The regional education authority is putting robotics gear for its secondary schools out to tender, and I want us to bid. They need a four-wheel robot chassis in two layers. The lower layer arrives built and running. The upper one is added later in the course, with pupils' boards between the layers and on top. Reckon on 2,000 a year. The authority measures every figure in the bid itself. The schools do their own repairs with a screwdriver and a small spanner, so whatever breaks should come off without special tools.

It has to carry 0.5 kg of boards and do at least 0.5 m/s on a flat floor with fresh cells. The pupils' electronics want a 6 V supply, from cells that any shop sells. It should turn on the spot, fully loaded, on classroom floors. Somebody will lean on it, so the lower layer must take 100 N pressed on its middle. It lives in storage trays of 310 x 180 x 75 mm, and has to fit with the upper layer on. Keep it under 500 g without the upper layer and cells, leave at least 10 mm clear underneath, and leave room for things 25 mm tall between the layers. It's only used indoors, in the dry.

Out of the box it should run straight ahead on its own switch, with no electronics. Later the pupils connect their own motor driver, with no cutting or soldering. They also fit a fork light sensor at each wheel to measure travel, with one pulse every 12 mm or finer. The sensors have a 5 mm gap and measure up to 14 x 6.4 mm outside. Boards and other sensors go on with M3 screws, so give them plenty of places.

The designer's answer:

**1. What the tyres carry**

Laden, the robot weighs about 455 g for the chassis, 120 g for the upper deck, 92 g for cells and 500 g for boards. That is 1.17 kg, or 2.87 N a tyre if it is balanced. The cells sit 118 mm behind the middle, so the boards belong 22 mm ahead of it (92 x 118 ≈ 500 x 22). The leaning hand is the worst load: 100 N, or 25 N a wheel.

**2. Turning on the spot with fixed axles**

- Steered front wheels lose. At 30 degrees of lock on a 116 mm wheelbase they still turn about a point 116 / tan 30° = 201 mm away.
- Two driven and two idle wheels lose too. The idle tyres scrub sideways 116 mm from the driven axle, while the driven tyres push only 68.3 mm from the centreline. They would need 116 / 68.3 = 1.7 times their grip.
- So all four wheels are driven and the robot skids round.

At friction 0.6 each wheel then needs 0.6 x 2.87 N x 0.0335 m x 58 / √(58² + 68.3²) = 0.037 N m. At 0.8 it needs 0.050 N m.

**3. One bought gearmotor, four times**

At 8,000 drives a year, a standard TT gearmotor with a shaft at both sides beats moulding our own gears, and spares stay easy to find.

- Ratio 1:48 gives 200 rpm at 6 V, which is 0.70 m/s on a 67 mm tyre. A 1:120 ratio would turn more easily but reach only 80 rpm, or 0.28 m/s.
- Stall torque is 0.078 N m and lasting torque about 0.02 N m.
- Four stalled motors draw 2.9 A and pull alkaline cells down to 4 V, with 0.7 ohm in cells and leads. Each then gives about 0.047 N m.
- Under the hand, the outer journal carries 25 x 37.4 / 16.4 = 57 N on 6 x 2.4 mm, or 4 MPa.

On each side the motors face each other, with about 8 mm between their shaft ends.

**4. Motors on top of the deck**

Hung below, the gearboxes would raise the lower deck's top to 48.8 mm. Posts of 30 mm and an upper deck would then reach 82.8 mm, too high for the tray. Standing on the deck, they put its top at 22.25 mm and the upper deck's at 56.25 mm, below the tyres' 67 mm.

The wheel size follows from half a gearbox (11.25), deck (4), wiring block (5.8) and clearance (10): the radius must exceed 31 mm. It is 33.5 mm.

**5. A deck that hangs from its gearboxes**

The wheels push the gearboxes up, away from the deck. Eight T brackets therefore have their heads under the deck and their stems against the gearbox sides, with two M3 x 30 screws through each pair.

The wheel stands outboard of the brackets and nearer the end, so the gearbox heels on its inner back corner. One shoulder of the outer bracket then takes about 2 x 25 = 50 N. The 3 mm thick head is 4.25 mm high under its corner relief. With the load at its tip, 2.75 mm away, that is 50 x 2.75 / (3 x 4.25² / 6) = 15 MPa, or 19 MPa in the thinnest sheet. The relief's notch at most doubles that, to 38 MPa of cast acrylic's 72 MPa.

Cast sheet with its paper varies by 0.6 mm either way. The brackets' holes are oblong, so each head is pushed up against the deck before it is clamped.

**6. Deck: 4 mm acrylic**

Under the hand, the moment on the centreline is 50 N x 68.3 mm = 3,415 N mm. Counting only the 116 mm between the axles, less 17 mm of holes, the stress is 3,415 / (99 x 4² / 6) = 13 MPa, or 18 MPa in the thinnest sheet, 3.4 mm. At a hole's edge that doubles to 36 MPa. Sheet of 3 mm loses: at its thinnest, 2.4 mm, it would see 36 MPa, and at a hole's edge 72 MPa, cast acrylic's strength.

The waist is 103 mm wide and leaves 3.8 mm to the tyres. Inside corners are mostly rounded to 1 mm, since acrylic cracks from sharp ones. Free holes of 3.6 and 4 mm and slots of 3.5 mm take M3 screws.

**7. Wheels past the screw heads**

The screw heads end 5.4 mm outside the gearbox, so the wheel's face starts at 6.8 mm. Only 2.2 mm of the 9 mm stub reaches past that face. The hub therefore runs 5.8 mm inboard of the wheel and grips 8 mm of stub.

**8. Counting travel**

One turn covers 210 mm, and a disc with 20 slots gives a pulse every 10.5 mm. It sits on the inner stub, and its edge dips 1.75 mm into a cross-shaped deck opening that admits the sensor from below.

**9. Posts for the upper layer**

Six brass posts, 30 mm long and tapped M3 at both ends, clear the brackets by 5 mm. The upper deck is a second cut of the lower. It and its six M3 x 8 screws come separately, and are not in the lower layer's parts list.

**10. Running first, rewiring later**

- Four AA cells in a bought holder give 6 V. The holder is screwed through the rear slot and overhangs the deck by 18 mm. Its screws are M3 x 10, since its floor, the thickest deck and a nut take 1.3 + 4.6 + 2.4 = 8.3 mm.
- The rocker switch snaps in from below. Put in from above, its tags would end 5.8 mm off the floor. The underside is routed to leave the 2 mm panel it needs.
- Two receptacles push the red wires onto the switch's tags. Soldered wires would keep the schools from changing switch, holder or deck. The holder's red lead stays above the deck. Its black lead and the switch's other red wire go down beside the holder to the supply's plug, through a window of 9 x 4.4 mm that also lets this plug of 5.2 x 3.8 mm through.
- The holder's red lead has a plug-in 3 A fuse, since a short draws 6 / 0.7 = 8.6 A. The fuse holder stands in front of the cells on its own adhesive pad.
- Each motor has two leads and a keyed plug. With the supply's plug they share a distributor under the deck, so the switch alone drives all wheels forward. To steer, pupils move the motor plugs to their driver and feed it from a freed socket, with a lead that lies in the box.
- Motor leads pass the deck between the motors and lie in flat loops below it. That slack lets them reach a driver on either deck.

**Making**

- Deck and brackets: laser cut from papered acrylic sheet, 4 mm for the deck and 3 mm for the brackets. The hole pattern can change without a new tool.
- Posts: brass hexagon, sawn, faced, drilled and tapped.
- Rims and discs: moulded ABS, 8,000 of each a year. Two slides form the rim's tyre seat.
- Tyres: natural rubber, moulded and stripped off a core.
- Bought: gearmotors, holder, fuse holder with fuse, switch, receptacles, distributor, plugs, the driver's lead, screws and nuts. The M3 screws have locking patches, because liquid thread lock crazes acrylic.

**Assembly**

1. Solder leads with their plug to each gearmotor and press on its disc. Shorten the holder's leads and crimp on the fuse holder, the receptacles and the supply's plug. Stretch the tyres over the rims.
2. Push the inner brackets up through the deck, drop the motor plugs through, set the gearmotors and add the outer brackets.
3. Hold the heads up and fit the screws, lower ones first. A pocket in the deck keeps each lower nut from turning. Tighten lightly.
4. Fit switch and posts. Drop the supply's plug through the rear window, then fit holder, fuse holder and distributor. Push the red wires onto the switch and plug in.
5. Press on the wheels and check that all four roll the same way.

To change a drive, pull its wheel, unplug it and undo two screws.

**Check against the brief**

- 0.5 kg carried: met by calculation. Boards, cells and upper deck put 7 N on the deck, or 36 x 7 / 100 = 2.5 MPa at a hole's edge, of 72 MPa. The outer journals see 0.5 MPa at 0.06 m/s, or 0.03 MPa m/s, where dry acetal bears about 0.1.
- 0.5 m/s: met by calculation. With 5.4 V left and 0.005 N m of drag a wheel, 0.70 x (5.4 / 6 − 0.005 / 0.078) = 0.59 m/s on its own switch. With a driver and motor fuse that together drop more than about 0.7 V it is missed, so the bid must ask for a driver with MOSFET outputs.
- 6 V from shop cells: met as a nominal voltage, with four AA cells; missed under load. With all motors stalled it sags to about 4 V, which the pupils' electronics must ride through. Since they want 6 V, their feed needs a step-up converter, sized for the boards chosen.
- Turning on the spot, laden: to be tested on smooth floors, with a driver that drops little voltage and in short turns only, since this exceeds the lasting torque. The model needs 0.037 of 0.047 N m. With 1 ohm of motor fuse on top of 6 / 1.1 + 4 x 0.7 = 8.3 ohm a motor, it is 0.037 of 0.042 N m before the driver's drop. Missed on grippy floors: at friction 0.8 it needs 0.050 N m, more than the motors have, and it turns in arcs. The tyres need a harder tread that keeps friction to 0.5 on every floor, which takes 0.031 N m; its compound has to be tested and costs grip.
- 100 N on the deck: met for the sheet by calculation, and to be tested; not shown for the output stubs. At a hole's edge the thinnest sheet sees 2 x 18 = 36 MPa, half of cast acrylic's 72 MPa. The plastic output stubs, with a section modulus of 9.8 mm³ round the core's socket, bend at 25 x 19.5 / 9.8 = 50 MPa, their steel core not counted. Acetal yields at about 65 MPa, and the sharp step at the flats adds to the stress. The core's share has to be worked out; if it is too small, the stubs need a longer core.
- Storage tray: met, 279 x 163 x 67 mm in 310 x 180 x 75 mm, with boards up to 18 mm tall on the upper deck.
- Under 500 g: to be weighed. The model is estimated at 455 g, before the motors' fuses and the driver's lead.
- 10 mm clear: met, 12.4 mm under the distributor, and 11.8 mm with the thickest sheet.
- 25 mm between layers: met on the open deck, 30 mm; not above the drives, the switch, the fuse and the holder.
- Runs on its switch: met. How straight is to be tested, since nothing matches the four motors' speeds. If it veers, the motors must be sorted into sets of like speed.
- Driver connected without cutting or soldering: met for drivers with 2.54 mm pins. Those with screw terminals need adapter leads, which the kit lacks so far. The lead that feeds the driver lies loose in the box, red and black, with a keyed plug at each end.
- 12 mm a pulse: met, 10.5 mm.
- Fork sensors: met for their gap and outside size, with a 2.8 mm disc in 5 mm and an opening of 14.5 x 7.6 mm for 14 x 6.4 mm; their fixing and height are to be tried with the sensor bought.
- M3 fixing places: met, with 28 free holes of 3.6 and 4 mm in each deck, besides the slots.
- Repair with screwdriver and spanner: met for wheels, brackets, posts, switch and lower deck, and for drives and holder if the spares come with leads and plug, and the holder's also with fuse holder and receptacles crimped on. The distributor and the fuse holder peel off an old deck and go onto the new one with double-sided tape.
- 2,000 a year: met by the processes chosen.

Trade-offs: the motors have no fuses of their own, so a blocked one gets hot within minutes unless it is switched off or the driver limits its current. Switch, plugs and distributor bear 3 A, only just above the 2.9 A of four stalled motors. The boards' current comes on top, so either the driver must keep the total under 3 A, or these parts, the fuse and the leads need a higher rating. Each motor needs a resettable fuse, chosen by test to pass a short turn but not a lasting stall, as their currents lie close. It costs some torque. With the upper deck on, 14.2 mm remains above the 14.5 mm cells. Whether they tip out at the rear has to be tried; otherwise that deck comes off first.

**Open points**

- The motors' fuses, the harder tread, the converter and the adapter leads are not in the model that follows, and hold up its release. So do the stubs' strength and the 3 A limit.

design.py (build123d, millimetres) builds the pieces and their assembly, and ends with product, the parts list, where each made piece names the folder of its shop programs. Its other words: bodies: what moves as one, the first standing still; joins: how the copies of a body hold; joints: a tree, each at 0 in the pose drawn; flexible: thin and springy; couples: gears, screws, belts and cables; rolls: how it runs on the floor; cables: drawn only; order: each copy with the way it comes from, and how far; show: about six seconds of the product at work; along: threaded on before the wire is fixed; carries: the load of its use; yearly: how many are made in a year; spec: the ratings, loads, sizes and flows of such a product; drives: what moves each axis; tools: tool points with their payload. Part 1 of 2:

FILE: design.py
"""A skid-steered chassis with four TT gearmotors, its upper deck not yet fitted."""

import math

from build123d import *


UP = (Align.CENTER, Align.CENTER, Align.MIN)
DOWN = (Align.CENTER, Align.CENTER, Align.MAX)
DRAFT = 0.8  # degrees, on moulded walls
SLOPE = math.tan(math.radians(DRAFT))
LEAD_IN = 0.3  # chamfer on bores and shaft ends
M3_THREAD, M3_HOLE = 3, 3.2

# Layout
AXLE_X = 58  # half the wheelbase
GEARBOX_Y = 29.7  # inboard face of the gearboxes
WHEEL_Y = 55.3  # inboard face of the wheels, clear of the mount screws' heads
TYRE_D, TYRE_W = 67, 26
AXLE_Z = TYRE_D / 2

# Gearbox of the bought TT gearmotor: z is the output axis, from the inboard face outward; the motor lies at -x
BOX_H, BOX_T = 22.5, 18.8
BOX_NOSE, BOX_BACK, BOX_R = 11.2, -26, 4.5
BOX_WALL = 1.2
HALF = BOX_T / 2  # the seam, and the motor's axis
NECK_L, NECK_D, NECK_FLATS = 11, 22.2, 17.4  # the neck stands clear of the deck
CRADLE_PLAY = 0.2  # round the motor's can
LUG_L, LUG_W, LUG_T, LUG_HOLE = 5, 5, 2.8, 2.6
MOUNT_X, MOUNT_Y, MOUNT_BOSS = -20.5, 8.75, 5.2  # the TT gearmotor's two M3 holes, 17.5 apart
HOOK_X, HOOK_L, HOOK_W, HOOK_LIP = -29.7, 1.6, 3.6, 1
LABEL_AT, LABEL, LABEL_DEPTH = (-9, 7.5), (9, 5), 0.15
SCREW_X, SCREW_Y, SCREW_HOLE, SCREW_WELL, SCREW_SEAT = -23.3, 5.7, 1.9, 3.5, 1.8
PEGS = [(8.5, 8.5), (8.5, -8.5), (-24.2, 9.3), (-24.2, -9.3)]
PEG_D, PEG_H, PEG_BOSS, PEG_CORE = 1.6, 3, 3.4, 8
PIN_D, PIN_L, PIN_ROOM, PIN_BOSS, PIN_CAP_H = 2, 18, 0.5, 4, 1.8
PIN_PRESS, PIN_PLAY = 0.02, 0.04  # the pin is tight in the base and slips into the cover
TAPPING_D, TAPPING_L = 1.7, 8

# Gear train, 27/9 x 36/9 x 30/15 x 30/15 = 48
MODULE, PRESSURE_ANGLE, ADDENDUM, DEDENDUM, THINNING = 0.5, 20, 0.95, 1.3, 0.06
ROOT_R = 0.3 * MODULE
MOTOR_TEETH, CROWN_TEETH = 9, 27
FAST_PINION, FAST_WHEEL, FAST_SHIFT = 9, 36, 0.3
SLOW_PINION, SLOW_WHEEL, SLOW_SHIFT = 15, 30, 0.15
MESH_CLOSED = 0.1  # the axes stand this much closer, since tooth forces part the gears by their play
PIN_X = MESH_CLOSED - MODULE * (FAST_PINION + FAST_WHEEL) / 2
RATIO = CROWN_TEETH / MOTOR_TEETH * FAST_WHEEL / FAST_PINION * (SLOW_WHEEL / SLOW_PINION) ** 2
END_PLAY, GEAR_PLAY, JOURNAL_PLAY = 0.15, 0.08, 0.1  # with all play taken up, each spur mesh keeps a contact ratio over 1.25
CROWN_Z, CROWN_WEB, CROWN_IN, CROWN_OUT = 5, 1.3, 6.4, 7.5
CROWN_TOOTH_H, CROWN_ROOT_W, CROWN_TIP_W = 1.15, 1.15, 0.3
FIRST_Z, FIRST_FACE = 8.2, 2
SECOND_Z, SECOND_FACE, SECOND_HUB = 12.8, 1.6, 1.8
OUTPUT_Z, OUTPUT_FACE = 14.9, 2.3
PINION_X, PINION_L, PINION_PRESS = -21.2, 4.2, 0.02
CORE_D, CORE_L, CORE_Z = 2.5, 22.5, 0.5  # round steel shaft that carries the first cluster and bottoms in both stubs
CORE_FLATS, CORE_PRESS = 2, 0.03  # its ends are squared to drive the stubs

# Output stubs, to the TT wheel seat: 5.4 with two flats 3.7 apart
STUB_D, STUB_FLATS, STUB_L = 5.4, 3.7, 9
STUB_PRESS, WHEEL_GRIP = 0.06, 8  # wheel and disc grip with their whole wall, rounds and flats; the wheel over this length
STUB_HOLE, INNER_HOLE_L, OUTER_HOLE_L = 1.8, 6, 3.5
JOURNAL_D, JOURNAL_L, JOURNAL_BOSS, COLLAR_D, COLLAR_T = 6, 2.4, 8, 7.6, 1.2  # greased

# Size 130 motor: z is its shaft, the front face on z = 0, the flats face y
CAN_D, CAN_FLATS, CAN_L, CAN_WALL = 20.1, 15.1, 20, 0.5
CAN_BOSS, CAN_BOSS_H = 6.1, 1.6
CAP_L, CAP_BOSS, CAP_BOSS_H = 5, 9.5, 1.6
TAB_W, TAB_SLIT, TAB_L = 2.2, 1.1, 2
SHAFT_D, SHAFT_OUT, SHAFT_L = 2, 9, 36.8
MOTOR_BACK = -CAN_L - CAP_L - CAP_BOSS_H
ARMATURE_D, ARMATURE_Z, ARMATURE_L, POLE_W = 13.2, -13.5, 8.5, 2
MAGNET_BORE, MAGNET_Z, MAGNET_L = 13.8, -15.2, 12
COMMUTATOR_D, COMMUTATOR_Z, COMMUTATOR_L = 3.6, -23.4, 6.6
BRUSH_Z, BRUSH_W, BRUSH_T, TAG_X = -21.7, 2.2, 0.3, 6.2
TAG_Y = BRUSH_T - CAN_FLATS / 2
STRAP_T, STRAP_W, STRAP_PAD, STRAP_TIP, STRAP_WINDOW = 1, 6.6, 8.6, -1.4, 4.8
PULL_W, PULL_L, PULL_RISE = 3, 1, 1.6  # finger tab at the tip of each leg
STRAP_STRETCH = 1  # of each leg when it is hooked on
STRAP_END = MOTOR_BACK + STRAP_STRETCH / 2
STRAP_EYE = HOOK_X - BOX_BACK - (STRAP_WINDOW + STRAP_STRETCH) / 2

# Wheel: z is its axle, from the inboard face outward
RIM_D, RIM_SEAT, FLANGE_T = 52, 49.2, 1.2
RIM_BORE_IN, RIM_BORE_OUT, RING_D, RING_Z, RING_T = 46.8, 45, 42, 19, 1.5
SPOKES, SPOKE_Z, SPOKE_T, SPOKE_R = 5, 25, 1.8, 21.4
SPOKE_WALL, SPOKE_DRAFT = 1.2, 2
SPOKE_TIP, SPOKE_ROOT, STAR_R, DIMPLE_R, DIMPLE_D = 5.2, 11, 12.6, 15, 1.6
DISH_D, DISH_Z, BUTTON_D, BUTTON_Z = 17.4, 20.5, 9.4, 22.5
HUB_D, HUB_CHAMFER = 9, 0.5
HUB_FLOOR = GEARBOX_Y + BOX_T + STUB_L - WHEEL_Y  # the stub's tip stops on this floor
HUB_OUT = WHEEL_GRIP - HUB_FLOOR
HUB_CORE, RIB_T, RIB_Z = 3.4, 1.1, 14
TYRE_WALL, TYRE_STRETCH = 2, 1.8
TREAD_H, TREAD_COUNT, CROWN_W, CROWN_DROP, SHOULDER_DROP = 0.6, 23, 13, 0.6, 3.8
BLOCK_L, BLOCK_W, BLOCK_SKEW, BLOCK_GAP = 5.6, 5, 3, 1.8
SHOULDER_L, SHOULDER_FROM, SHOULDER_TO = 6.4, 7.8, 12.2
DISC_D, DISC_T, DISC_SLOTS, DISC_SLOT_IN, DISC_SLOT_OUT, DISC_SLOT_W = 26, 2.8, 20, 7.6, 11, 1.2

# Deck and brackets, from two sheets
DECK_T = 4  # 3 mm could crack at a hole's edge under a leaning hand
SHEET = 3  # of the brackets
SHEET_SCATTER = 0.6  # cast sheet with its paper may be this much thicker or thinner
SLOT_PLAY = 0.3
OPENING_R = 1  # acrylic cracks from a sharp inside corner
DECK_TOP = AXLE_Z - BOX_H / 2
DECK_Z = DECK_TOP - DECK_T
DECK_X, DECK_Y = 130.5, 75.5  # half length and half width
WAIST_Y = GEARBOX_Y + BOX_T + SHEET
BOW_X, BOW_Y, HORN_X, RECESS_X, TAB_X, DECK_CORNER = 123.2, 50, 96.5, 95.3, 17.2, 2
BUMPER_SLOT_X, BUMPER_SLOT_L, BUMPER_SLOT_W = 118, 63, 3.5
SLANT_SLOT_AT, SLANT_SLOT_L, SLANT_SLOT_ANGLE = (110, 51), 26.5, 120
BIG_HOLE_X, BIG_HOLE_D, CENTRE_HOLE_D = 97.5, 20, 5
WINDOW_X, WINDOW_Y, WINDOW_PITCH, WINDOW = 94.5, 17.3, 8.4, (9, 4.4)
FRONT_WINDOWS, REAR_WINDOWS = 4, 3
WIRE_WINDOW_Y, SIDE_SLOT_Y, SIDE_SLOT = 22.3, 48.5, (15, 5)
DISC_WINDOW, SENSOR_WINDOW = (20.5, 7.6), (7.6, 14.5)  # takes a fork sensor with a 5 mm gap, up to 14 x 6.4 outside
SWITCH_X, SWITCH_CUT, SWITCH_CUT_R = 72.5, (13.7, 8.5), 0.5  # cut-out of a 15 x 10.5 rocker switch in a 2 mm panel
SWITCH_PANEL, SWITCH_REBATE, REBATE_R = 2, (15.8, 11.3), 1.5  # the underside is routed down to what the switch snaps into
WIRE_HOLE, SENSOR_HOLE_Y = (73, 18.5), 11.7
HOLES_ALL_QUARTERS = {3: [(126, 7.3), (118, 47.5)], 3.6: [(100, 51)], 4: [(7, 70.7), (AXLE_X, SENSOR_HOLE_Y), WIRE_HOLE]}
HOLES_BOTH_SIDES = {3: [(-106, 15), (84, 45.5), (89, 45.5)], 3.6: [(-111.5, 18.5), (-85.5, 44.5)], 4: [(-84, 5.2), (-36.8, 5)]}
HOLES_SINGLE = {3: [(-39, 18.5)], 4: [(-AXLE_X, 0), (AXLE_X, 0), (-32.5, 0), (-25.8, 0)]}
BRACKET_X = AXLE_X + MOUNT_X
BRACKET_W, BRACKET_OVER, BRACKET_SLOT = 10, 2.5, 13
BRACKET_HEAD, BRACKET_HEAD_H, BRACKET_ROOT_R = 17, 5, 0.75
BRACKET_HOLE = (M3_HOLE + 2 * SHEET_SCATTER, M3_HOLE)  # oblong: the head is pushed up against a thick or a thin deck, then clamped
NUT_POCKET = (2.8, 3.5)  # takes a corner of the lower nut, and keeps it from turning

# Posts, tapped at the top for the second deck, which is cut like the first
POSTS = [(x, y) for x in (-112, 112) for y in (-60.5, 60.5)] + [(0, -57), (0, 57)]
POST_AF, POST_L, POST_CHAMFER = 5, 30, 0.3
POST_THREAD, POST_DRILL, POST_THREAD_L, POST_DRILL_L = M3_THREAD, 2.5, 7, 9.5  # depths

# Bought holder for four IEC R6 (AA) cells of 14.5 x 50.5
TRAY_L, TRAY_W, TRAY_H, TRAY_CORNER = 61, 64.6, 15.5, 5
TRAY_FLOOR, TRAY_END, TRAY_SIDE, TRAY_RIB = 1.3, 1.6, 1.2, 1.1
SIDE_LOW, SIDE_TAB_FROM, SIDE_TAB_TO = 6.5, 13, 26
RIB_H, RIB_HIGH_TO, RIB_FOOT = 6.8, 14, 6.5
EAR_FROM, EAR_TOP, EAR_TO, BEAD_Z = 17, 20.5, 27, 11.8
CELL_MOUTH = 13.3  # each cell snaps in between the curled side tabs and the beads on the ribs' ears
CELL_D, CELL_PITCH = 14.5, 15.6
CELL_Z = TRAY_FLOOR + CELL_D / 2
BAYS = [(k - 1.5) * CELL_PITCH for k in range(4)]
EYELET_D, EYELET_HEAD, EYELET_WALL, EYELET_RECESS, EYELET_RECESS_H = 2, 4, 0.3, 6.5, 0.4
LEAD_HOLE, LEAD_Z, BLACK_Y, RED_Y, LEAD_GAP = 1.8, 2.7, 12.8, 18.4, 2.2
MARK_H, MARK_W, MARK_CELL, MARK_D, MARK_X = 0.2, 0.6, (17, 9), 5.6, 15.5
SPRING_WIRE, SPRING_BASE, SPRING_TIP, SPRING_L, SPRING_TURNS = 0.6, 3.9, 2.7, 13, 5
SPRING_EYE = EYELET_D / 2 + SPRING_WIRE / 2 + 0.05
LEAD_WINDOW_H = 3.7
PLUS_TAG_RING, PLUS_TAG_L, PLUS_TAG_W, PLUS_TAG_T, PLUS_TAG_ANGLE = 4.2, 9, 2.2, 0.3, 48  # solder tag M2
CONTACT_X = TRAY_L / 2 - TRAY_END  # inner face of the end walls

# Rocker switch 15 x 10.5
SWITCH_RIM, SWITCH_BODY, SWITCH_DEPTH, SWITCH_TILT = (15, 10.5, 1.5), (13.2, 8.2), 10.5, 11
SWITCH_TAGS, SWITCH_TAG, SWITCH_PAD = (0, 5), (0.8, 2.8, 5.5), 0.5
SWITCH_Z = DECK_TOP - SWITCH_PANEL
RECEPTACLE, OUTLET, RECEPTACLE_GRIP = (3, 5, 7), (8.5, 3.2), 0.04  # insulated flag type, pushed on the switch's tags

# Fuse holder in the battery holder's red lead, on edge in front of the cells
FUSE_AT, FUSE_HOLDER, FUSE_PAD = (82.9, -22), (8, 26, 15), 0.6
FUSE_OUTLETS = (4.6, 11.6)  # heights of its two leads above the deck

# Distributor under the deck, with four sockets toward the motors and two toward the holder, and the leads' plugs
DISTRIBUTOR_X, DISTRIBUTOR, DISTRIBUTOR_PAD = 30, (20, 32, 5.2), 0.6
SOCKET_PITCH, SOCKET_DEPTH, SOCKET_PLAY, TONGUE_W, TONGUE_SLIT = 7.2, 8, 0.2, 4, 0.5
PLUG, PLUG_KEY, PLUG_LATCH = (14, 5.2, 2.8), (1, 0.5), (2, 2, 0.4)  # passes through the deck's wire window
POLE_PITCH, POLE_PIN, POLE_L = 2.54, 0.64, 6
PLUG_Z = DECK_Z - DISTRIBUTOR_PAD - DISTRIBUTOR[2] / 2

# ISO 7045 and ISO 4032, M3
HEAD_D, HEAD_H, NUT_AF, NUT_H = 5.6, 2.4, 5.5, 2.4
LONG_SCREW, MIDDLE_SCREW, SHORT_SCREW = 30, 10, 8


def polar(radius, angle):
    return radius * math.cos(math.radians(angle)), radius * math.sin(math.radians(angle))


def facing_down(z):
    return Plane((0, 0, z), x_dir=(1, 0, 0), z_dir=(0, 0, -1))


def flatted(diameter, flats):
    """A circle with two flats that face y."""
    with BuildSketch() as sketch:
        Circle(diameter / 2)
        Rectangle(diameter + 1, flats, mode=Mode.INTERSECT)
    return sketch.sketch


def squared(diameter, flats):
    """A circle with four flats."""
    with BuildSketch() as sketch:
        Circle(diameter / 2)
        Rectangle(flats, flats, mode=Mode.INTERSECT)
    return sketch.sketch


def mouths(builder, diameter):
    """The round edges of that diameter, lowest first."""
    return builder.edges().filter_by(GeomType.CIRCLE).filter_by(lambda e: math.isclose(2 * e.radius, diameter, abs_tol=1e-4)).sort_by(Axis.Z)


def core_socket(depth):
    """The room for a squared end of the core, from its mouth at z = 0."""
    with BuildPart() as socket:
        extrude(squared(CORE_D, CORE_FLATS - CORE_PRESS), depth)
        Cone(CORE_D / 2 + LEAD_IN, CORE_FLATS / 2 - 0.1, 2 * LEAD_IN, align=UP)
    return socket.part


def stub_seat():
    return flatted(STUB_D - STUB_PRESS, STUB_FLATS - STUB_PRESS)


def involute_teeth(count, shift):
    """A spur gear's outline, with a tooth on +x."""
    pressure = math.radians(PRESSURE_ANGLE)
    pitch = MODULE * count / 2
    base, tip, root = pitch * math.cos(pressure), pitch + MODULE * (ADDENDUM + shift), pitch - MODULE * (DEDENDUM - shift)
    thickness = MODULE * (math.pi / 2 + 2 * shift * math.tan(pressure)) - THINNING

    def half_angle(radius):
        roll = math.acos(min(base / radius, 1))
        return math.degrees(thickness / (2 * pitch) + math.tan(pressure) - pressure - math.tan(roll) + roll)

    start = max(base, root)
    flank = [polar(r, half_angle(r)) for r in (start, (start + tip) / 2, tip)]
    with BuildSketch() as tooth:
        with BuildLine():
            Line((0, 0), flank[0])
            ThreePointArc(*flank)
            Line(flank[2], (flank[2][0], 0))
            mirror(about=Plane.XZ)
        make_face()
    with BuildSketch() as sketch:
        Circle(root)
        with PolarLocations(0, count):
            add(tooth.sketch)
        fillet([v for v in sketch.vertices() if math.isclose(math.hypot(v.X, v.Y), root) and abs(v.Y) > 0.01], ROOT_R)
    return sketch.sketch


# ---------------------------------------------------------------- chassis


def deck_outline():
    with BuildSketch() as sketch:
        with BuildLine():
            bow = ThreePointArc((BOW_X, -BOW_Y), (DECK_X, 0), (BOW_X, BOW_Y))
            horn = TangentArc((BOW_X, BOW_Y), (HORN_X, DECK_Y), tangent=bow % 1)
            recess = Polyline((HORN_X, DECK_Y), (RECESS_X, WAIST_Y), (TAB_X, WAIST_Y), (TAB_X, DECK_Y), (0, DECK_Y))
            mirror([horn, recess], about=Plane.XZ)
            mirror(about=Plane.YZ)
        make_face()
        fillet([v for v in sketch.vertices() if math.isclose(abs(v.X), TAB_X)], DECK_CORNER)
        fillet([v for v in sketch.vertices() if math.isclose(abs(v.X), HORN_X)], DECK_CORNER / 2)
        fillet([v for v in sketch.vertices() if math.isclose(abs(v.X), RECESS_X)], OPENING_R)
    return sketch.sketch


def drive_openings():
    """What the rear right drive needs of the deck."""
    notch = BRACKET_W + SLOT_PLAY
    floor = WAIST_Y - SHEET - SLOT_PLAY / 2
    with BuildSketch() as sketch:
        with Locations((AXLE_X, GEARBOX_Y - STUB_L + DISC_T / 2)):
            Rectangle(*DISC_WINDOW)
        with Locations((AXLE_X, GEARBOX_Y)):
            Rectangle(*SENSOR_WINDOW, align=(Align.CENTER, Align.MAX))
        fillet(sketch.vertices(), OPENING_R)
        with Locations((BRACKET_X, GEARBOX_Y + SLOT_PLAY / 2)):  # slot of the inner bracket
            RectangleRounded(BRACKET_SLOT, SHEET + SHEET_SCATTER + SLOT_PLAY / 2, OPENING_R, align=(Align.CENTER, Align.MAX))
        with Locations((BRACKET_X, GEARBOX_Y - SHEET - NUT_POCKET[1] / 2 + OPENING_R / 2)):
            RectangleRounded(NUT_POCKET[0], NUT_POCKET[1] + OPENING_R, OPENING_R)
        with Locations((BRACKET_X, floor)):  # notch of the outer bracket, relieved at both corners
            Rectangle(notch, 2 * SHEET, align=(Align.CENTER, Align.MIN))
            with GridLocations(notch - 2 * OPENING_R, 1, 2, 1):
                Circle(OPENING_R)
    return sketch.sketch


def deck_openings():
    with BuildSketch() as sketch:
        # what all four quarters share
        add(drive_openings())
        with Locations(SLANT_SLOT_AT):
            RectangleRounded(SLANT_SLOT_L, BUMPER_SLOT_W, OPENING_R, rotation=SLANT_SLOT_ANGLE)
        with Locations((BUMPER_SLOT_X, 0)):
            RectangleRounded(BUMPER_SLOT_W, BUMPER_SLOT_L, OPENING_R)
        with Locations((BIG_HOLE_X, 0)):
            Circle(BIG_HOLE_D / 2)
        for diameter, places in HOLES_ALL_QUARTERS.items():
            with Locations(*places):
                Circle(diameter / 2)
        mirror(about=Plane.YZ)
        # what left and right share
        for x, count in ((-WINDOW_X, FRONT_WINDOWS), (WINDOW_X, REAR_WINDOWS)):
            with Locations(*[(x, WINDOW_Y + k * WINDOW_PITCH) for k in range(count)]):
                RectangleRounded(*WINDOW, OPENING_R)
        with Locations((0, WIRE_WINDOW_Y)):
            RectangleRounded(*WINDOW, OPENING_R)
        with Locations((0, SIDE_SLOT_Y)):
            RectangleRounded(*SIDE_SLOT, OPENING_R)
        for diameter, places in HOLES_BOTH_SIDES.items():
            with Locations(*places):
                Circle(diameter / 2)
        mirror(about=Plane.XZ)
        # single openings
        for diameter, places in {**HOLES_SINGLE, M3_HOLE: POSTS, CENTRE_HOLE_D: [(0, 0)]}.items():
            with Locations(*places):
                Circle(diameter / 2)
        with Locations((SWITCH_X, 0)):
            RectangleRounded(*SWITCH_CUT, SWITCH_CUT_R)
        with Locations((-SWITCH_X, 0)):
            RectangleRounded(*SWITCH_CUT, SWITCH_CUT_R, rotation=90)  # a second place for the switch
    return sketch.sketch


def make_deck():
    with BuildPart() as deck:
        with BuildSketch():
            add(deck_outline())
            add(deck_openings(), mode=Mode.SUBTRACT)
        extrude(amount=DECK_T)
        with BuildSketch():
            with Locations((SWITCH_X, 0)):
                RectangleRounded(*SWITCH_REBATE, REBATE_R)
        extrude(amount=DECK_T - SWITCH_PANEL, mode=Mode.SUBTRACT)
    return deck.part


def make_bracket():
    """A T whose head lies under the deck; y = 0 is the height of the axle."""
    shoulder = DECK_Z - AXLE_Z
    with BuildPart() as bracket:
        with BuildSketch() as outline:
            with Locations((0, shoulder)):
                Rectangle(BRACKET_W, DECK_T + BOX_H + BRACKET_OVER, align=(Align.CENTER, Align.MIN))
                Rectangle(BRACKET_HEAD, BRACKET_HEAD_H, align=(Align.CENTER, Align.MAX))
            fillet(outline.vertices().group_by(Axis.Y)[0], 1.5)
            fillet(outline.vertices().group_by(Axis.Y)[-1], 0.5)
            with Locations((0, MOUNT_Y), (0, -MOUNT_Y)):
                SlotOverall(*BRACKET_HOLE, rotation=90, mode=Mode.SUBTRACT)
            with Locations(*[(side * (BRACKET_W / 2 + BRACKET_ROOT_R), shoulder) for side in (1, -1)]):
                Circle(BRACKET_ROOT_R, mode=Mode.SUBTRACT)  # acrylic cracks from a sharp corner
        extrude(amount=SHEET)
    return bracket.part


def make_post():
    with BuildPart() as post:
        with BuildSketch():
            RegularPolygon(POST_AF / 2, 6, major_radius=False)
        extrude(amount=POST_L)
        flat, bore, drill = POST_AF / 2 - 0.1, POST_THREAD / 2, POST_DRILL / 2
        with BuildSketch(Plane.XZ):  # both ends are turned alike
            with Locations((0, 0), Location((0, POST_L), (180, 0, 0))):
                Polygon((flat, 0), (flat + 1, 0), (flat + 1, 1), align=None)
                Polygon((0, 0), (bore + POST_CHAMFER, 0), (bore, POST_CHAMFER), (bore, POST_THREAD_L), (drill, POST_THREAD_L),
                        (drill, POST_DRILL_L), (0, POST_DRILL_L + 0.3 * POST_DRILL), align=None)
        revolve(axis=Axis.Z, mode=Mode.SUBTRACT)
    return post.part


# ---------------------------------------------------------------- the bought gearmotor: gearbox


def box_outline(inset=0):
    with BuildSketch() as sketch:
        with Locations(((BOX_NOSE + BOX_BACK) / 2, 0)):
            Rectangle(BOX_NOSE - BOX_BACK - 2 * inset, BOX_H - 2 * inset)
        fillet(sketch.vertices().group_by(Axis.X)[-1], BOX_R - inset)
        fillet(sketch.vertices().group_by(Axis.X)[0], 0.6)
    return sketch.sketch


def gearbox_half(screw_boss):
    """What base and cover share: the outer face on z = 0, the seam on z = HALF."""
    seam, motor_face = facing_down(HALF), Plane((BOX_BACK, 0, HALF), x_dir=(0, 1, 0), z_dir=(-1, 0, 0))
    flat = HALF - NECK_FLATS / 2
    with BuildPart() as neck:
        with BuildSketch(motor_face.offset(-1)):
            add(flatted(NECK_D, NECK_FLATS))
        extrude(amount=NECK_L + 2)
        with BuildSketch(seam):
            with Locations((BOX_BACK, 0)):
                Rectangle(2 * NECK_L, 2 * NECK_D)
        extrude(amount=HALF, taper=DRAFT, mode=Mode.INTERSECT)
    with BuildPart() as cradle:
        with BuildSketch(motor_face.offset(-1)):
            add(flatted(CAN_D + CRADLE_PLAY, CAN_FLATS + CRADLE_PLAY))
        extrude(amount=NECK_L + 2)
        with BuildSketch(seam):
            with Locations((BOX_BACK + HALF * SLOPE, 0)):
                Rectangle(3 * NECK_L, 2 * NECK_D, align=(Align.MAX, Align.CENTER))
        extrude(amount=HALF, taper=DRAFT, mode=Mode.INTERSECT)
    with BuildPart() as half:
        with BuildSketch(seam):
            add(box_outline())
        extrude(amount=HALF, taper=DRAFT)
        fillet(half.edges().group_by(Axis.Z)[0], 0.4)
        with BuildSketch(seam):
            add(box_outline(BOX_WALL))
        extrude(amount=HALF - BOX_WALL, taper=DRAFT, mode=Mode.SUBTRACT)
        fillet(half.edges().filter_by_position(Axis.Z, BOX_WALL - 0.01, BOX_WALL + 0.01), BOX_WALL / 3)
        add(neck.part)
        with BuildSketch(seam):  # the lug, half of it on each side of the seam
            with Locations((BOX_NOSE + LUG_L / 2 - 0.25, 0)):
                RectangleRounded(LUG_L + 0.5, LUG_W, 0.3)
            with Locations((BOX_NOSE + LUG_L / 2, 0)):
                Circle(LUG_HOLE / 2, mode=Mode.SUBTRACT)
        extrude(amount=LUG_T / 2)
        bosses = [(MOUNT_X, side * MOUNT_Y, MOUNT_BOSS) for side in (1, -1)] + [(SCREW_X, side * SCREW_Y, screw_boss) for side in (1, -1)]
        with BuildPart(mode=Mode.PRIVATE) as columns:
            for x, y, diameter in bosses + [(x, y, PEG_BOSS) for x, y in PEGS]:
                with Locations((x, y, HALF)):
                    Cone(diameter / 2 + HALF * SLOPE, diameter / 2, HALF - BOX_WALL / 2, align=DOWN)
            with BuildSketch(seam):
                add(box_outline(BOX_WALL / 2))
            extrude(amount=HALF, mode=Mode.INTERSECT)
        add(columns.part)
        add(cradle.part, mode=Mode.SUBTRACT)
        with Locations(motor_face):  # centres the motor by its front boss
            Cylinder(CAN_BOSS / 2 + 0.05, 2 * CAN_BOSS_H + 0.4, mode=Mode.SUBTRACT)
        with Locations((MOUNT_X, MOUNT_Y), (MOUNT_X, -MOUNT_Y)):
            Cone(M3_HOLE / 2 - 0.05, M3_HOLE / 2 + 0.05, HALF, align=UP, mode=Mode.SUBTRACT)
        with Locations((0, 0, BOX_WALL)):  # the output's bearing
            Cone(JOURNAL_BOSS / 2 + 0.05, JOURNAL_BOSS / 2, JOURNAL_L - BOX_WALL, align=UP)
        Cylinder((JOURNAL_D + JOURNAL_PLAY) / 2, JOURNAL_L, align=UP, mode=Mode.SUBTRACT)
        chamfer(mouths(half, JOURNAL_D + JOURNAL_PLAY)[-1], LEAD_IN)
        with BuildSketch(Plane.XZ):  # the strap's hook
            top, under = flat - STRAP_T - 1.2, flat - STRAP_T - 0.2
            Polygon((HOOK_X - HOOK_L, flat), (HOOK_X - HOOK_L + 0.4, top), (HOOK_X + HOOK_LIP, top), (HOOK_X + HOOK_LIP, under), (HOOK_X, under), (HOOK_X, flat), align=None)
        extrude(amount=HOOK_W / 2, both=True)
        with Locations((HOOK_X, 0, flat)):  # the core reaches the hook's lip through this window
            Box(HOOK_LIP + 0.2, HOOK_W + 0.2, 2 * BOX_WALL, align=(Align.MIN, Align.CENTER, Align.MIN), mode=Mode.SUBTRACT)
    return half.part


def make_gearbox_base():
    with BuildPart() as base:
        add(gearbox_half(2.2 * TAPPING_D))
        with Locations((PIN_X, 0, BOX_WALL)):  # the pin's socket, on which the crown gear runs
            Cone(PIN_BOSS / 2 + 0.1, PIN_BOSS / 2, CROWN_Z - END_PLAY - BOX_WALL, align=UP)
            Cylinder((PIN_D - PIN_PRESS) / 2, HALF, align=UP, mode=Mode.SUBTRACT)
        chamfer(mouths(base, PIN_D - PIN_PRESS)[-1], LEAD_IN)
        with Locations((SCREW_X, SCREW_Y), (SCREW_X, -SCREW_Y)):
            Cylinder(TAPPING_D / 2, HALF, align=UP, mode=Mode.SUBTRACT)
        with Locations(*[(x, y, HALF) for x, y in PEGS]):
            Cylinder(PEG_D / 2, PEG_H, align=UP)
        chamfer(base.edges().group_by(Axis.Z)[-1], LEAD_IN)
        with Locations(*PEGS):  # cored under the pegs
            Cone(PEG_D / 2, PEG_D / 2 - 0.1, PEG_CORE, align=UP, mode=Mode.SUBTRACT)
    return base.part


def make_gearbox_cover():
    with BuildPart() as cover:
        add(gearbox_half(SCREW_WELL + 1.6))
        with Locations((PIN_X, 0)):  # the locating boss shuts the pin in
            Cone(PIN_BOSS / 2 - 0.1, PIN_BOSS / 2, PIN_CAP_H, align=DOWN)
        fillet(cover.edges().group_by(Axis.Z)[0], 0.4)
        with Locations((PIN_X, 0, BOX_T - BOX_WALL - PIN_L - PIN_ROOM)):
            Cylinder((PIN_D + PIN_PLAY) / 2, HALF, align=UP, mode=Mode.SUBTRACT)
        chamfer(mouths(cover, PIN_D + PIN_PLAY)[-1], LEAD_IN)
        with Locations(LABEL_AT):
            Box(*LABEL, LABEL_DEPTH, align=UP, mode=Mode.SUBTRACT)
        with Locations((SCREW_X, SCREW_Y), (SCREW_X, -SCREW_Y)):
            Cylinder(SCREW_HOLE / 2, HALF, align=UP, mode=Mode.SUBTRACT)
            Cone(SCREW_WELL / 2 + 0.08, SCREW_WELL / 2 - 0.02, HALF - SCREW_SEAT, align=UP, mode=Mode.SUBTRACT)
        with Locations(*[(x, y, HALF) for x, y in PEGS]):
            Cylinder((PEG_D + PIN_PLAY) / 2, PEG_CORE, align=DOWN, mode=Mode.SUBTRACT)
        chamfer(mouths(cover, PEG_D + PIN_PLAY).group_by(Axis.Z)[-1], LEAD_IN)
    return cover.part


def make_motor_pinion():
    with BuildPart() as pinion:
        extrude(involute_teeth(MOTOR_TEETH, FAST_SHIFT), PINION_L)
        Hole((SHAFT_D - PINION_PRESS) / 2)
        chamfer(mouths(pinion, SHAFT_D - PINION_PRESS), LEAD_IN)
    return pinion.part


def make_crown_gear():
    height = SECOND_Z - SECOND_HUB - END_PLAY - CROWN_Z
    with BuildPart() as tooth:
        with BuildSketch(Plane.YZ.offset(CROWN_IN)):
            with Locations((0, CROWN_WEB)):
                Polygon((-CROWN_ROOT_W / 2, 0), (CROWN_ROOT_W / 2, 0), (CROWN_TIP_W / 2, CROWN_TOOTH_H), (-CROWN_TIP_W / 2, CROWN_TOOTH_H), align=None)
        extrude(amount=CROWN_OUT - CROWN_IN - 0.05)
    with BuildPart() as gear:
        Cylinder(CROWN_OUT, CROWN_WEB, align=UP)
        with PolarLocations(0, CROWN_TEETH):
            add(tooth.part)
        extrude(involute_teeth(FAST_PINION, FAST_SHIFT), height)
        Hole((PIN_D + GEAR_PLAY) / 2)
        chamfer(mouths(gear, PIN_D + GEAR_PLAY), LEAD_IN)
    return gear.part


def cluster(teeth, shift, face, height, bore, hub=0):
    """A wheel with a pinion on top, and a spacing hub below."""
    with BuildPart() as gear:
        extrude(involute_teeth(teeth, -shift), face)
        extrude(involute_teeth(SLOW_PINION, SLOW_SHIFT), height)
        if hub:
            Cone(bore / 2 + 1.2, bore / 2 + 1.3, hub, align=DOWN)
        Hole(bore / 2)
        chamfer(mouths(gear, bore), LEAD_IN)
    return gear.part


def make_first_cluster():
    return cluster(FAST_WHEEL, FAST_SHIFT, FIRST_FACE, OUTPUT_Z - END_PLAY - FIRST_Z, CORE_D + GEAR_PLAY)


def make_second_cluster():
    return cluster(SLOW_WHEEL, SLOW_SHIFT, SECOND_FACE, BOX_T - BOX_WALL - END_PLAY - SECOND_Z, PIN_D + GEAR_PLAY, SECOND_HUB)


def stub(hole_depth):
    """What stands out of the gearbox, from its face at z = 0."""
    with BuildPart() as end:
        extrude(flatted(STUB_D, STUB_FLATS), STUB_L)
        chamfer(end.edges().group_by(Axis.Z)[-1], LEAD_IN)
        Cone(JOURNAL_D / 2, STUB_D / 2, LEAD_IN, align=UP)  # leads the journal into its bearing
        with Locations((0, 0, STUB_L)):
            Cone(STUB_HOLE / 2 - 0.1, STUB_HOLE / 2, hole_depth, align=DOWN, mode=Mode.SUBTRACT)
    return end.part


def make_output_gear():
    face = BOX_T - OUTPUT_Z
    with BuildPart() as gear:
        extrude(involute_teeth(SLOW_WHEEL, -SLOW_SHIFT), OUTPUT_FACE)
        with Locations((0, 0, face - JOURNAL_L - END_PLAY)):  # takes the cover's bearing; its floor is the thrust face
            Cone(JOURNAL_BOSS / 2 + 0.4, JOURNAL_BOSS / 2 + 0.5, OUTPUT_FACE, align=UP, mode=Mode.SUBTRACT)
        Cylinder(JOURNAL_D / 2, face, align=UP)
        with Locations((0, 0, face)):
            add(stub(OUTER_HOLE_L))
        add(core_socket(CORE_Z + CORE_L - OUTPUT_Z), mode=Mode.SUBTRACT)
    return gear.part


def make_inner_stub():
    """In the gearbox's own frame: the flatted end points to -z."""
    collar, top = JOURNAL_L + END_PLAY, FIRST_Z - END_PLAY
    with BuildPart() as inner:
        Cylinder(JOURNAL_D / 2, collar, align=UP)
        with Locations((0, 0, collar)):
            Cylinder(COLLAR_D / 2, COLLAR_T, align=UP)
            Cone(STUB_D / 2 + 0.1, STUB_D / 2 - 0.1, top - collar, align=UP)
        with Locations(Rotation(180, 0, 0)):
            add(stub(INNER_HOLE_L))
        with Locations(facing_down(top)):
            add(core_socket(top - CORE_Z), mode=Mode.SUBTRACT)
    return inner.part


def make_shaft_core():
    with BuildPart() as core:
        extrude(squared(CORE_D, CORE_FLATS), CORE_L)
        chamfer(core.edges().filter_by(Plane.XY), LEAD_IN)
        with Locations((0, 0, FIRST_Z - END_PLAY - CORE_Z)):  # the first cluster's journal, from stub to stub
            Cylinder(CORE_D / 2, OUTPUT_Z - FIRST_Z + END_PLAY, align=UP)
    return core.part


def strap_section(grow):
    """The room inside the strap, grown by that much."""
    bend, heel, knee = 3, CAN_FLATS / 2 + 0.15, NECK_FLATS / 2 + 0.02
    with BuildSketch() as sketch:
        with BuildLine():
            Line((0, STRAP_END - grow), (heel - bend, STRAP_END - grow))
            RadiusArc((heel - bend, STRAP_END - grow), (heel + grow, STRAP_END + bend), -bend - grow)
            Polyline((heel + grow, STRAP_END + bend), (knee + grow, -NECK_L - 0.3), (knee + 0.12 + grow, STRAP_TIP), (0, STRAP_TIP))
            mirror(about=Plane.YZ)
        make_face()
    return sketch.sketch


def strap_outline():
    with BuildSketch() as sketch:
        with BuildLine():
            Polyline((0, STRAP_END - STRAP_T), (STRAP_W / 2, STRAP_END - STRAP_T), (STRAP_W / 2 + 0.25, -NECK_L - 0.8),
                     (STRAP_PAD / 2, -NECK_L + 0.4), (STRAP_PAD / 2 + 0.15, STRAP_TIP), (0, STRAP_TIP))
            mirror(about=Plane.YZ)
        make_face()
    return sketch.sketch


def make_motor_strap():
    """In the motor's frame: it wraps the end cap and hooks on the neck."""
    with BuildPart() as strap:
        with BuildSketch(Plane.YZ):
            add(strap_section(STRAP_T))
            add(strap_section(0), mode=Mode.SUBTRACT)
        extrude(amount=STRAP_PAD, both=True)
        with BuildSketch(Plane.XZ):
            add(strap_outline())
            with Locations((0, STRAP_EYE)):
                Rectangle(HOOK_W + 0.8, STRAP_WINDOW, mode=Mode.SUBTRACT)
        extrude(amount=NECK_FLATS, both=True, mode=Mode.INTERSECT)
        with BuildSketch(Plane.YZ):  # finger tabs
            root = NECK_FLATS / 2 + STRAP_T / 2
            Polygon((root, STRAP_TIP), (root, STRAP_TIP - STRAP_T), (root + PULL_RISE + STRAP_T / 2, STRAP_TIP + PULL_L - STRAP_T / 2),
                    (root + PULL_RISE, STRAP_TIP + PULL_L), align=None)
            mirror(about=Plane.YZ)
        extrude(amount=PULL_W / 2, both=True)
        with Locations((0, 0, STRAP_END)):
            Cylinder(SHAFT_D / 2 + 0.5, 4 * STRAP_T, mode=Mode.SUBTRACT)
    return strap.part


# ---------------------------------------------------------------- the bought gearmotor: motor


def can_tab_slits():
    with BuildSketch() as sketch:
        with GridLocations(CAN_D, TAB_W + TAB_SLIT, 2, 2):
            Rectangle(3, TAB_SLIT)
    return sketch.sketch


def make_motor_can():
    with BuildPart() as can:
        extrude(flatted(CAN_D, CAN_FLATS), -CAN_L)
        fillet(can.edges().group_by(Axis.Z)[-1], 0.9)
        Cylinder(CAN_BOSS / 2, CAN_BOSS_H, align=UP)
        with BuildSketch(Plane.XY.offset(-CAN_WALL)):
            add(flatted(CAN_D - 2 * CAN_WALL, CAN_FLATS - 2 * CAN_WALL))
        extrude(amount=-CAN_L, mode=Mode.SUBTRACT)
        Cylinder(CAN_BOSS / 2 - CAN_WALL, 2 * (CAN_BOSS_H - CAN_WALL), mode=Mode.SUBTRACT)
        Cylinder(SHAFT_D / 2 + 0.4, CAN_BOSS_H, align=UP, mode=Mode.SUBTRACT)
        with BuildSketch(Plane.XY.offset(-CAN_L)):
            add(can_tab_slits())
        extrude(amount=TAB_L, mode=Mode.SUBTRACT)
    return can.part


def make_motor_bush():
    with BuildPart() as bush:
        Cylinder(CAN_BOSS / 2 - CAN_WALL, 2 * (CAN_BOSS_H - CAN_WALL))
        Cylinder(SHAFT_D / 2 + 0.02, 2 * CAN_BOSS_H, mode=Mode.SUBTRACT)
    return bush.part


def make_motor_magnet():
    with BuildPart() as magnet:
        with BuildSketch(Plane.XY.offset(MAGNET_Z)):
            add(flatted(CAN_D - 2 * CAN_WALL, CAN_FLATS - 2 * CAN_WALL))
            Circle(MAGNET_BORE / 2, mode=Mode.SUBTRACT)
            Polygon((0, 0), polar(CAN_D * 2, -62), polar(CAN_D * 2, 62), align=None, mode=Mode.INTERSECT)
        extrude(amount=MAGNET_L)
    return magnet.part


def brush_section():
    """A leaf from the commutator out through the end cap's flat, where it is folded over as a tag."""
    leaf = COMMUTATOR_D / 2 - 0.1  # it presses on the commutator
    with BuildSketch() as sketch:
        Polygon((leaf, 1.5), (leaf, TAG_Y - BRUSH_T), (TAG_X + 1.2, TAG_Y - BRUSH_T), (TAG_X + 1.2, TAG_Y), (leaf + BRUSH_T, TAG_Y), (leaf + BRUSH_T, 1.5), align=None)
    return sketch.sketch


def make_motor_brush():
    with BuildPart() as brush:
        extrude(brush_section(), BRUSH_W / 2, both=True)
        with Locations(Location((TAG_X, TAG_Y, 0), (90, 0, 0))):
            Cylinder(0.5, 1, mode=Mode.SUBTRACT)
    return brush.part


def make_motor_end_cap():
    with BuildPart() as cap:
        with BuildSketch(Plane.XY.offset(-CAN_L)):
            add(flatted(CAN_D, CAN_FLATS))
        extrude(amount=-CAP_L)
        fillet(cap.edges().group_by(Axis.Z)[0], 2)
        with Locations((0, 0, MOTOR_BACK)):
            Cylinder(CAP_BOSS / 2, CAP_BOSS_H, align=UP)
        with BuildSketch(Plane.XY.offset(-CAN_L)):  # spigot, and the keys beside the can's tabs
            add(can_tab_slits())
            add(flatted(CAN_D, CAN_FLATS), mode=Mode.INTERSECT)
            add(flatted(CAN_D - 2 * CAN_WALL, CAN_FLATS - 2 * CAN_WALL))
        extrude(amount=TAB_L)
        with BuildSketch(Plane.XY.offset(COMMUTATOR_Z - END_PLAY)):
            add(flatted(CAN_D - 6, CAN_FLATS - 4))
        extrude(amount=2 * CAP_L, mode=Mode.SUBTRACT)
        with Locations((CAN_D / 2, 0, -CAN_L), (-CAN_D / 2, 0, -CAN_L)):
            Box(3.6, TAB_W + 0.6, CAP_L, align=DOWN, mode=Mode.SUBTRACT)
        with BuildSketch(Plane.XY.offset(BRUSH_Z)):
            add(brush_section())
            mirror(about=Plane.YZ)
        extrude(amount=BRUSH_W / 2, both=True, mode=Mode.SUBTRACT)
        Cylinder(SHAFT_D / 2 + 0.02, 2 * CAN_L, align=DOWN, mode=Mode.SUBTRACT)
    return cap.part


def make_motor_shaft():
    with BuildPart() as shaft:
        with Locations((0, 0, SHAFT_OUT)):
            Cylinder(SHAFT_D / 2, SHAFT_L, align=DOWN)
        chamfer(shaft.edges().filter_by(GeomType.CIRCLE), LEAD_IN)
        with Locations((0, 0, CAN_WALL - CAN_BOSS_H - END_PLAY)):
            Cylinder(SHAFT_D * 0.8, 1, align=DOWN)  # thrust collar
    return shaft.part


def make_motor_armature():
    with BuildPart() as armature:  # three poles
        with BuildSketch(Plane.XY.offset(ARMATURE_Z)):
            Circle(ARMATURE_D / 2)
            Circle(ARMATURE_D / 2 - 0.9, mode=Mode.SUBTRACT)
            with PolarLocations(ARMATURE_D / 2, 3, start_angle=60):
                Rectangle(4, 1.8, mode=Mode.SUBTRACT)
            with PolarLocations(ARMATURE_D / 4, 3):
                Rectangle(ARMATURE_D / 2 - 1, POLE_W)
            Circle(SHAFT_D)
            Circle(SHAFT_D / 2, mode=Mode.SUBTRACT)
        extrude(amount=ARMATURE_L)
    return armature.part


def make_motor_coil():
    build = 1.7
    with BuildPart() as coil:
        with BuildSketch(Plane.YZ.offset(SHAFT_D + 0.1)):
            with Locations((0, ARMATURE_Z + ARMATURE_L / 2)):
                RectangleRounded(POLE_W + 2 * build, ARMATURE_L + 2 * build, build)
                Rectangle(POLE_W, ARMATURE_L, mode=Mode.SUBTRACT)
        extrude(amount=2.8)
    return coil.part


def make_motor_commutator():
    with BuildPart() as commutator:  # three segments
        with Locations((0, 0, COMMUTATOR_Z)):
            Cylinder(COMMUTATOR_D / 2, COMMUTATOR_L, align=UP)
            with PolarLocations(COMMUTATOR_D / 2, 3):
                Box(0.6, 0.25, COMMUTATOR_L, align=UP, mode=Mode.SUBTRACT)
        with Locations((0, 0, COMMUTATOR_Z + COMMUTATOR_L)):
            Cylinder(3, 1.4, align=UP)
        Cylinder(SHAFT_D / 2, 2 * CAN_L, align=DOWN, mode=Mode.SUBTRACT)
    return commutator.part


# ---------------------------------------------------------------- wheel


def spoke_star(inset, top):
    """The five spokes as a solid that stands on the ring, that far inside their flanks."""
    with BuildPart() as star:
        with BuildSketch(Plane.XY.offset(RING_Z + RING_T)) as outline:
            Circle(STAR_R)
            with PolarLocations(0, SPOKES):
                Polygon((STAR_R - 2, -SPOKE_ROOT / 2), (SPOKE_R + 1.6, -SPOKE_TIP / 2), (SPOKE_R + 1.6, SPOKE_TIP / 2), (STAR_R - 2, SPOKE_ROOT / 2), align=None)
            fillet([v for v in outline.vertices() if math.hypot(v.X, v.Y) < STAR_R + 1], 2.5)
            if inset:
                offset(amount=-inset)
        extrude(amount=top - RING_Z - RING_T, taper=SPOKE_DRAFT)
    return star.part


def make_rim():
    flange, seat, ring = RIM_D / 2, RIM_SEAT / 2, RING_D / 2
    under = SPOKE_Z - SPOKE_T
    with BuildPart() as hollow:
        add(spoke_star(SPOKE_WALL, under))
        with Locations((0, 0, RING_Z + RING_T)):
            Cone(ring, ring - 0.1, under - RING_Z - RING_T, align=UP, mode=Mode.INTERSECT)
    with BuildPart() as star:
        add(spoke_star(0, SPOKE_Z))
        add(hollow.part, mode=Mode.SUBTRACT)
        with BuildSketch(Plane.XZ):  # the tips run down to the barrel
            Polygon((SPOKE_R, SPOKE_Z), (SPOKE_R + 2, under - 1), (SPOKE_R + 2, SPOKE_Z), align=None)
        revolve(axis=Axis.Z, mode=Mode.SUBTRACT)
        with Locations((0, 0, SPOKE_Z)):
            with PolarLocations(DIMPLE_R, SPOKES):
                Cone(DIMPLE_D / 2 - 0.2, DIMPLE_D / 2, 0.4, align=DOWN, mode=Mode.SUBTRACT)
    with BuildPart() as rib:
        with BuildSketch(Plane.YZ):
            Polygon((-RIB_T / 2, RIB_Z), (RIB_T / 2, RIB_Z), (RIB_T / 2 + 0.15, under + 0.5), (-RIB_T / 2 - 0.15, under + 0.5), align=None)
        extrude(amount=seat - 0.6)
        with BuildSketch(Plane.XZ):
            Polygon((HUB_D / 4, RIB_Z), (seat, RING_Z - 2), (seat, RING_Z + 1), (SPOKE_R, under + 0.5), (HUB_D / 4, under + 0.5), align=None)
        extrude(amount=RIB_T, both=True, mode=Mode.INTERSECT)
    with BuildPart() as rim:
        with BuildSketch(Plane.XZ) as barrel:
            Polygon((RIM_BORE_IN / 2, 0), (flange, 0), (flange, FLANGE_T - 0.1), (seat, FLANGE_T), (seat, TYRE_W - FLANGE_T), (flange, TYRE_W - FLANGE_T + 0.1),
                    (flange, TYRE_W), (RIM_BORE_OUT / 2 + 0.3, TYRE_W), (RIM_BORE_OUT / 2, RING_Z + RING_T), (ring, RING_Z + RING_T), (ring + 0.1, RING_Z),
                    (RIM_BORE_IN / 2 - 0.3, RING_Z), align=None)
            fillet(barrel.vertices().group_by(Axis.Y)[-1], 0.7)
        revolve(axis=Axis.Z)
        add(star.part)
        with PolarLocations(0, SPOKES):
            add(rib.part)
        with BuildSketch(Plane.XZ):  # hub, and the back of the dish
            Polygon((0, -HUB_OUT), (HUB_D / 2, -HUB_OUT), (HUB_D / 2 + 0.4, RING_Z), (DISH_D / 2 + 0.3, RING_Z), (DISH_D / 2 + 1.3, under + 0.5), (0, under + 0.5), align=None)
        revolve(axis=Axis.Z)
        with BuildSketch(Plane.XZ):  # the dish round its button, and the hub's core
            Polygon((0, BUTTON_Z), (BUTTON_D / 2 - 0.4, BUTTON_Z), (BUTTON_D / 2, DISH_Z), (DISH_D / 2 - 1, DISH_Z), (DISH_D / 2, SPOKE_Z), (0, SPOKE_Z), align=None)
            Polygon((0, HUB_FLOOR), (HUB_CORE / 2, HUB_FLOOR), (HUB_CORE / 2 - 0.2, DISH_Z), (0, DISH_Z), align=None)
        revolve(axis=Axis.Z, mode=Mode.SUBTRACT)
        with BuildSketch(Plane.XY.offset(-HUB_OUT)):
            add(stub_seat())
        extrude(amount=WHEEL_GRIP, mode=Mode.SUBTRACT)
        chamfer(rim.faces().sort_by(Axis.Z)[0].edges(), HUB_CHAMFER)
    return rim.part


def tyre_section(depth, side=TYRE_W / 2):
    """From the bead out to that deep under the tread, and that far to each side of the middle plane."""
    crown, bead = TYRE_D / 2 - depth, (RIM_SEAT - TYRE_STRETCH) / 2
    shoulder = crown - SHOULDER_DROP * side / (TYRE_W / 2)
    with BuildSketch() as sketch:
        with BuildLine():
            Line((crown, 0), (crown, BLOCK_GAP / 4))
            camber = Line((crown, BLOCK_GAP / 4), (crown - CROWN_DROP, CROWN_W / 2))
            TangentArc(camber @ 1, (shoulder, side), tangent=camber % 1)
            Polyline((shoulder, side), (bead, side), (bead, 0))
            mirror(about=Plane.XZ)
        make_face()
        fillet([v for v in sketch.vertices() if math.isclose(v.X, shoulder)], 1.5)
    return sketch.sketch


def make_tyre():
    """About its middle plane: a hollow shell whose beads lie between the rim's flanges."""
    side, bead = TYRE_W / 2, (RIM_SEAT - TYRE_STRETCH) / 2
    heel = side - FLANGE_T
    with BuildPart() as blocks:  # one pitch of the tread: two slanted blocks and two on the shoulders
        with BuildSketch(Plane.YZ.offset(RIM_D / 2)):
            near, far = BLOCK_GAP / 2, BLOCK_GAP / 2 + BLOCK_W
            point = (BLOCK_L + BLOCK_SKEW) / 2
            Polygon((-point, near), (BLOCK_L - point, near), (point, far), (point - BLOCK_L, far), align=None)
            mirror(about=Plane.XZ)
        extrude(amount=TYRE_D - RIM_D)
        arc = math.degrees(2 * SHOULDER_L / TYRE_D)
        with BuildSketch(Plane.XZ.rotated((0, 0, -arc / 2))):
            Polygon((RIM_D / 2, SHOULDER_FROM - 3), (TYRE_D / 2, SHOULDER_FROM + 0.4), (TYRE_D / 2, SHOULDER_TO + 0.3), (RIM_D / 2, SHOULDER_TO - 0.5), align=None)
            mirror(about=Plane.XZ)
        revolve(axis=Axis.Z, revolution_arc=arc)
        with BuildSketch(Plane.XZ):
            add(tyre_section(0))
        revolve(axis=Axis.Z, mode=Mode.INTERSECT)
    with BuildPart() as tyre:
        with BuildSketch(Plane.XZ):
            add(tyre_section(TREAD_H))
        revolve(axis=Axis.Z)
        with PolarLocations(0, TREAD_COUNT, start_angle=180 / TREAD_COUNT):
            add(blocks.part)
        with BuildSketch(Plane.XZ):
            add(tyre_section(TREAD_H + TYRE_WALL, heel - TYRE_WALL))  # the hollow
            Polygon((bead, heel), (RIM_D / 2 + 0.1, heel), (RIM_D / 2 + 0.3, side), (bead, side), align=None)  # room for a flange
            mirror(about=Plane.XZ)
        revolve(axis=Axis.Z, mode=Mode.SUBTRACT)
    return tyre.part


def make_encoder_disc():
    with BuildPart() as disc:
        Cylinder(DISC_D / 2, DISC_T, align=UP)
        chamfer(disc.edges().filter_by(GeomType.CIRCLE), 0.3)
        extrude(stub_seat(), DISC_T, mode=Mode.SUBTRACT)
        chamfer([e for e in disc.edges().group_by(Axis.Z)[0] if e.center().length < STUB_D], LEAD_IN)
        with BuildSketch():
            with PolarLocations((DISC_SLOT_IN + DISC_SLOT_OUT) / 2, DISC_SLOTS):
                RectangleRounded(DISC_SLOT_OUT - DISC_SLOT_IN, DISC_SLOT_W, 0.3)
        extrude(amount=DISC_T, mode=Mode.SUBTRACT)
    return disc.part


# ---------------------------------------------------------------- supply


def polarity_mark():
    """A cell's outline between its poles, plus toward +x."""
    with BuildSketch() as sketch:
        Rectangle(*MARK_CELL)
        with Locations((MARK_CELL[0] / 2 + 0.8, 0)):
            Rectangle(2.2, 3)
        Rectangle(MARK_CELL[0] - 2 * MARK_W, MARK_CELL[1] - 2 * MARK_W, mode=Mode.SUBTRACT)
        with GridLocations(2 * MARK_X, 1, 2, 1):
            Circle(MARK_D / 2)
            Circle(MARK_D / 2 - MARK_W, mode=Mode.SUBTRACT)
            Rectangle(MARK_W, MARK_D / 2)
        with Locations((MARK_X, 0)):
            Rectangle(MARK_D / 2, MARK_W)
    return sketch.sketch


def tray_wall(section, profile):
    """A wall along x, of that section, with that outline seen from the side."""
    with BuildPart() as wall:
        with BuildSketch(Plane.YZ):
            add(section)
        extrude(amount=TRAY_L / 2, both=True)
        with BuildSketch(Plane.XZ):
            Polygon(*profile, align=None)
            mirror(about=Plane.YZ)
        extrude(amount=TRAY_W, both=True, mode=Mode.INTERSECT)
    return wall.part


def rib_section():
    with BuildSketch() as sketch:
        Rectangle(TRAY_RIB, BEAD_Z, align=(Align.CENTER, Align.MIN))
        with Locations((0, BEAD_Z)):
            Circle((CELL_PITCH - CELL_MOUTH) / 2)
    return sketch.sketch


def side_section():
    """Upright to the outer cell's axis, and curled over the cell from there."""
    outside = TRAY_W / 2 - BAYS[-1]
    inside = outside - TRAY_SIDE
    tip = TRAY_SIDE / 3
    curl = math.degrees(math.acos((CELL_MOUTH / 2 + tip) / (inside + tip)) + math.asin(tip / (inside + tip)))
    with BuildSketch() as tab:
        Circle(outside)
        Circle(inside, mode=Mode.SUBTRACT)
        Polygon((0, 0), (2 * outside, 0), polar(2 * outside, curl), align=None, mode=Mode.INTERSECT)
        with Locations((inside, 0)):
            Rectangle(TRAY_SIDE, CELL_Z, align=(Align.MIN, Align.MAX))
        fillet(tab.vertices().sort_by(Axis.Y)[-2:], tip)
    return Pos(BAYS[-1], CELL_Z) * tab.sketch

def make_battery_tray():
    reach = CONTACT_X + TRAY_END / 2
    side = [(0, 0), (reach, 0), (reach, SIDE_LOW), (SIDE_TAB_TO + 0.4, SIDE_LOW), (SIDE_TAB_TO, TRAY_H), (SIDE_TAB_FROM + 1, TRAY_H), (SIDE_TAB_FROM, SIDE_LOW), (0, SIDE_LOW)]
    bead_top = BEAD_Z + CELL_PITCH - CELL_MOUTH
    ear = [(reach, 0), (reach, RIB_H), (EAR_TO, RIB_H), (EAR_TO, bead_top), (EAR_TOP, bead_top), (EAR_FROM, RIB_H)]  # slit from the end wall, so that it springs
    centre = [(0, 0), *ear, (0, RIB_H)]
    short = [(RIB_FOOT, 0), *ear, (RIB_HIGH_TO, RIB_H), (RIB_FOOT, TRAY_FLOOR + 0.4)]
    with BuildPart() as end:
        with BuildSketch(Plane.YZ.offset(CONTACT_X)) as outline:
            Rectangle(TRAY_W, TRAY_H, align=(Align.CENTER, Align.MIN))
            fillet(outline.vertices().group_by(Axis.Y)[-1], TRAY_CORNER)
        extrude(amount=TRAY_END)
        with BuildSketch(Plane.XZ):  # draft on the inner face
            Polygon((CONTACT_X, 0), (TRAY_L / 2, 0), (TRAY_L / 2, TRAY_H), (CONTACT_X + TRAY_H * SLOPE, TRAY_H), align=None)
        extrude(amount=TRAY_W, both=True, mode=Mode.INTERSECT)
        with BuildSketch(Plane.YZ.offset(TRAY_L / 2)):
            with Locations(*[(y, CELL_Z) for y in BAYS]):
                Circle(EYELET_RECESS / 2)
        extrude(amount=-EYELET_RECESS_H, mode=Mode.SUBTRACT)
        with BuildSketch(Plane.YZ.offset(TRAY_L / 2)):
            with Locations(*[(y, CELL_Z) for y in BAYS]):
                Circle(EYELET_D / 2 + 0.05)
        extrude(amount=-TRAY_END, mode=Mode.SUBTRACT)
    with BuildPart() as tray:
        Box(TRAY_L, TRAY_W, TRAY_FLOOR, align=UP)
        with PolarLocations(0, 2):
            add(end.part)
            add(tray_wall(side_section(), side))
        add(tray_wall(rib_section(), centre))
        with GridLocations(1, 2 * CELL_PITCH, 1, 2):
            add(tray_wall(rib_section(), short))
            Cylinder(M3_HOLE / 2, TRAY_FLOOR, align=UP, mode=Mode.SUBTRACT)
        with Locations(*[(0.2 - CONTACT_X + LEAD_GAP / 2, y) for y in (0, -CELL_PITCH)]):  # the black lead passes under two ribs
            Box(LEAD_GAP, 2 * TRAY_RIB, LEAD_WINDOW_H, align=UP, mode=Mode.SUBTRACT)
        with BuildSketch(Plane.XY.offset(TRAY_FLOOR)):
            with Locations(*[Location((0, y), 180 * (k % 2)) for k, y in enumerate(BAYS)]):
                add(polarity_mark())
        extrude(amount=-MARK_H, mode=Mode.SUBTRACT)
        with BuildSketch(Plane.YZ.offset(-TRAY_L / 2)):
            with Locations((BLACK_Y, LEAD_Z), (RED_Y, LEAD_Z)):
                Circle(LEAD_HOLE / 2)
        extrude(amount=TRAY_END, mode=Mode.SUBTRACT)
    return tray.part
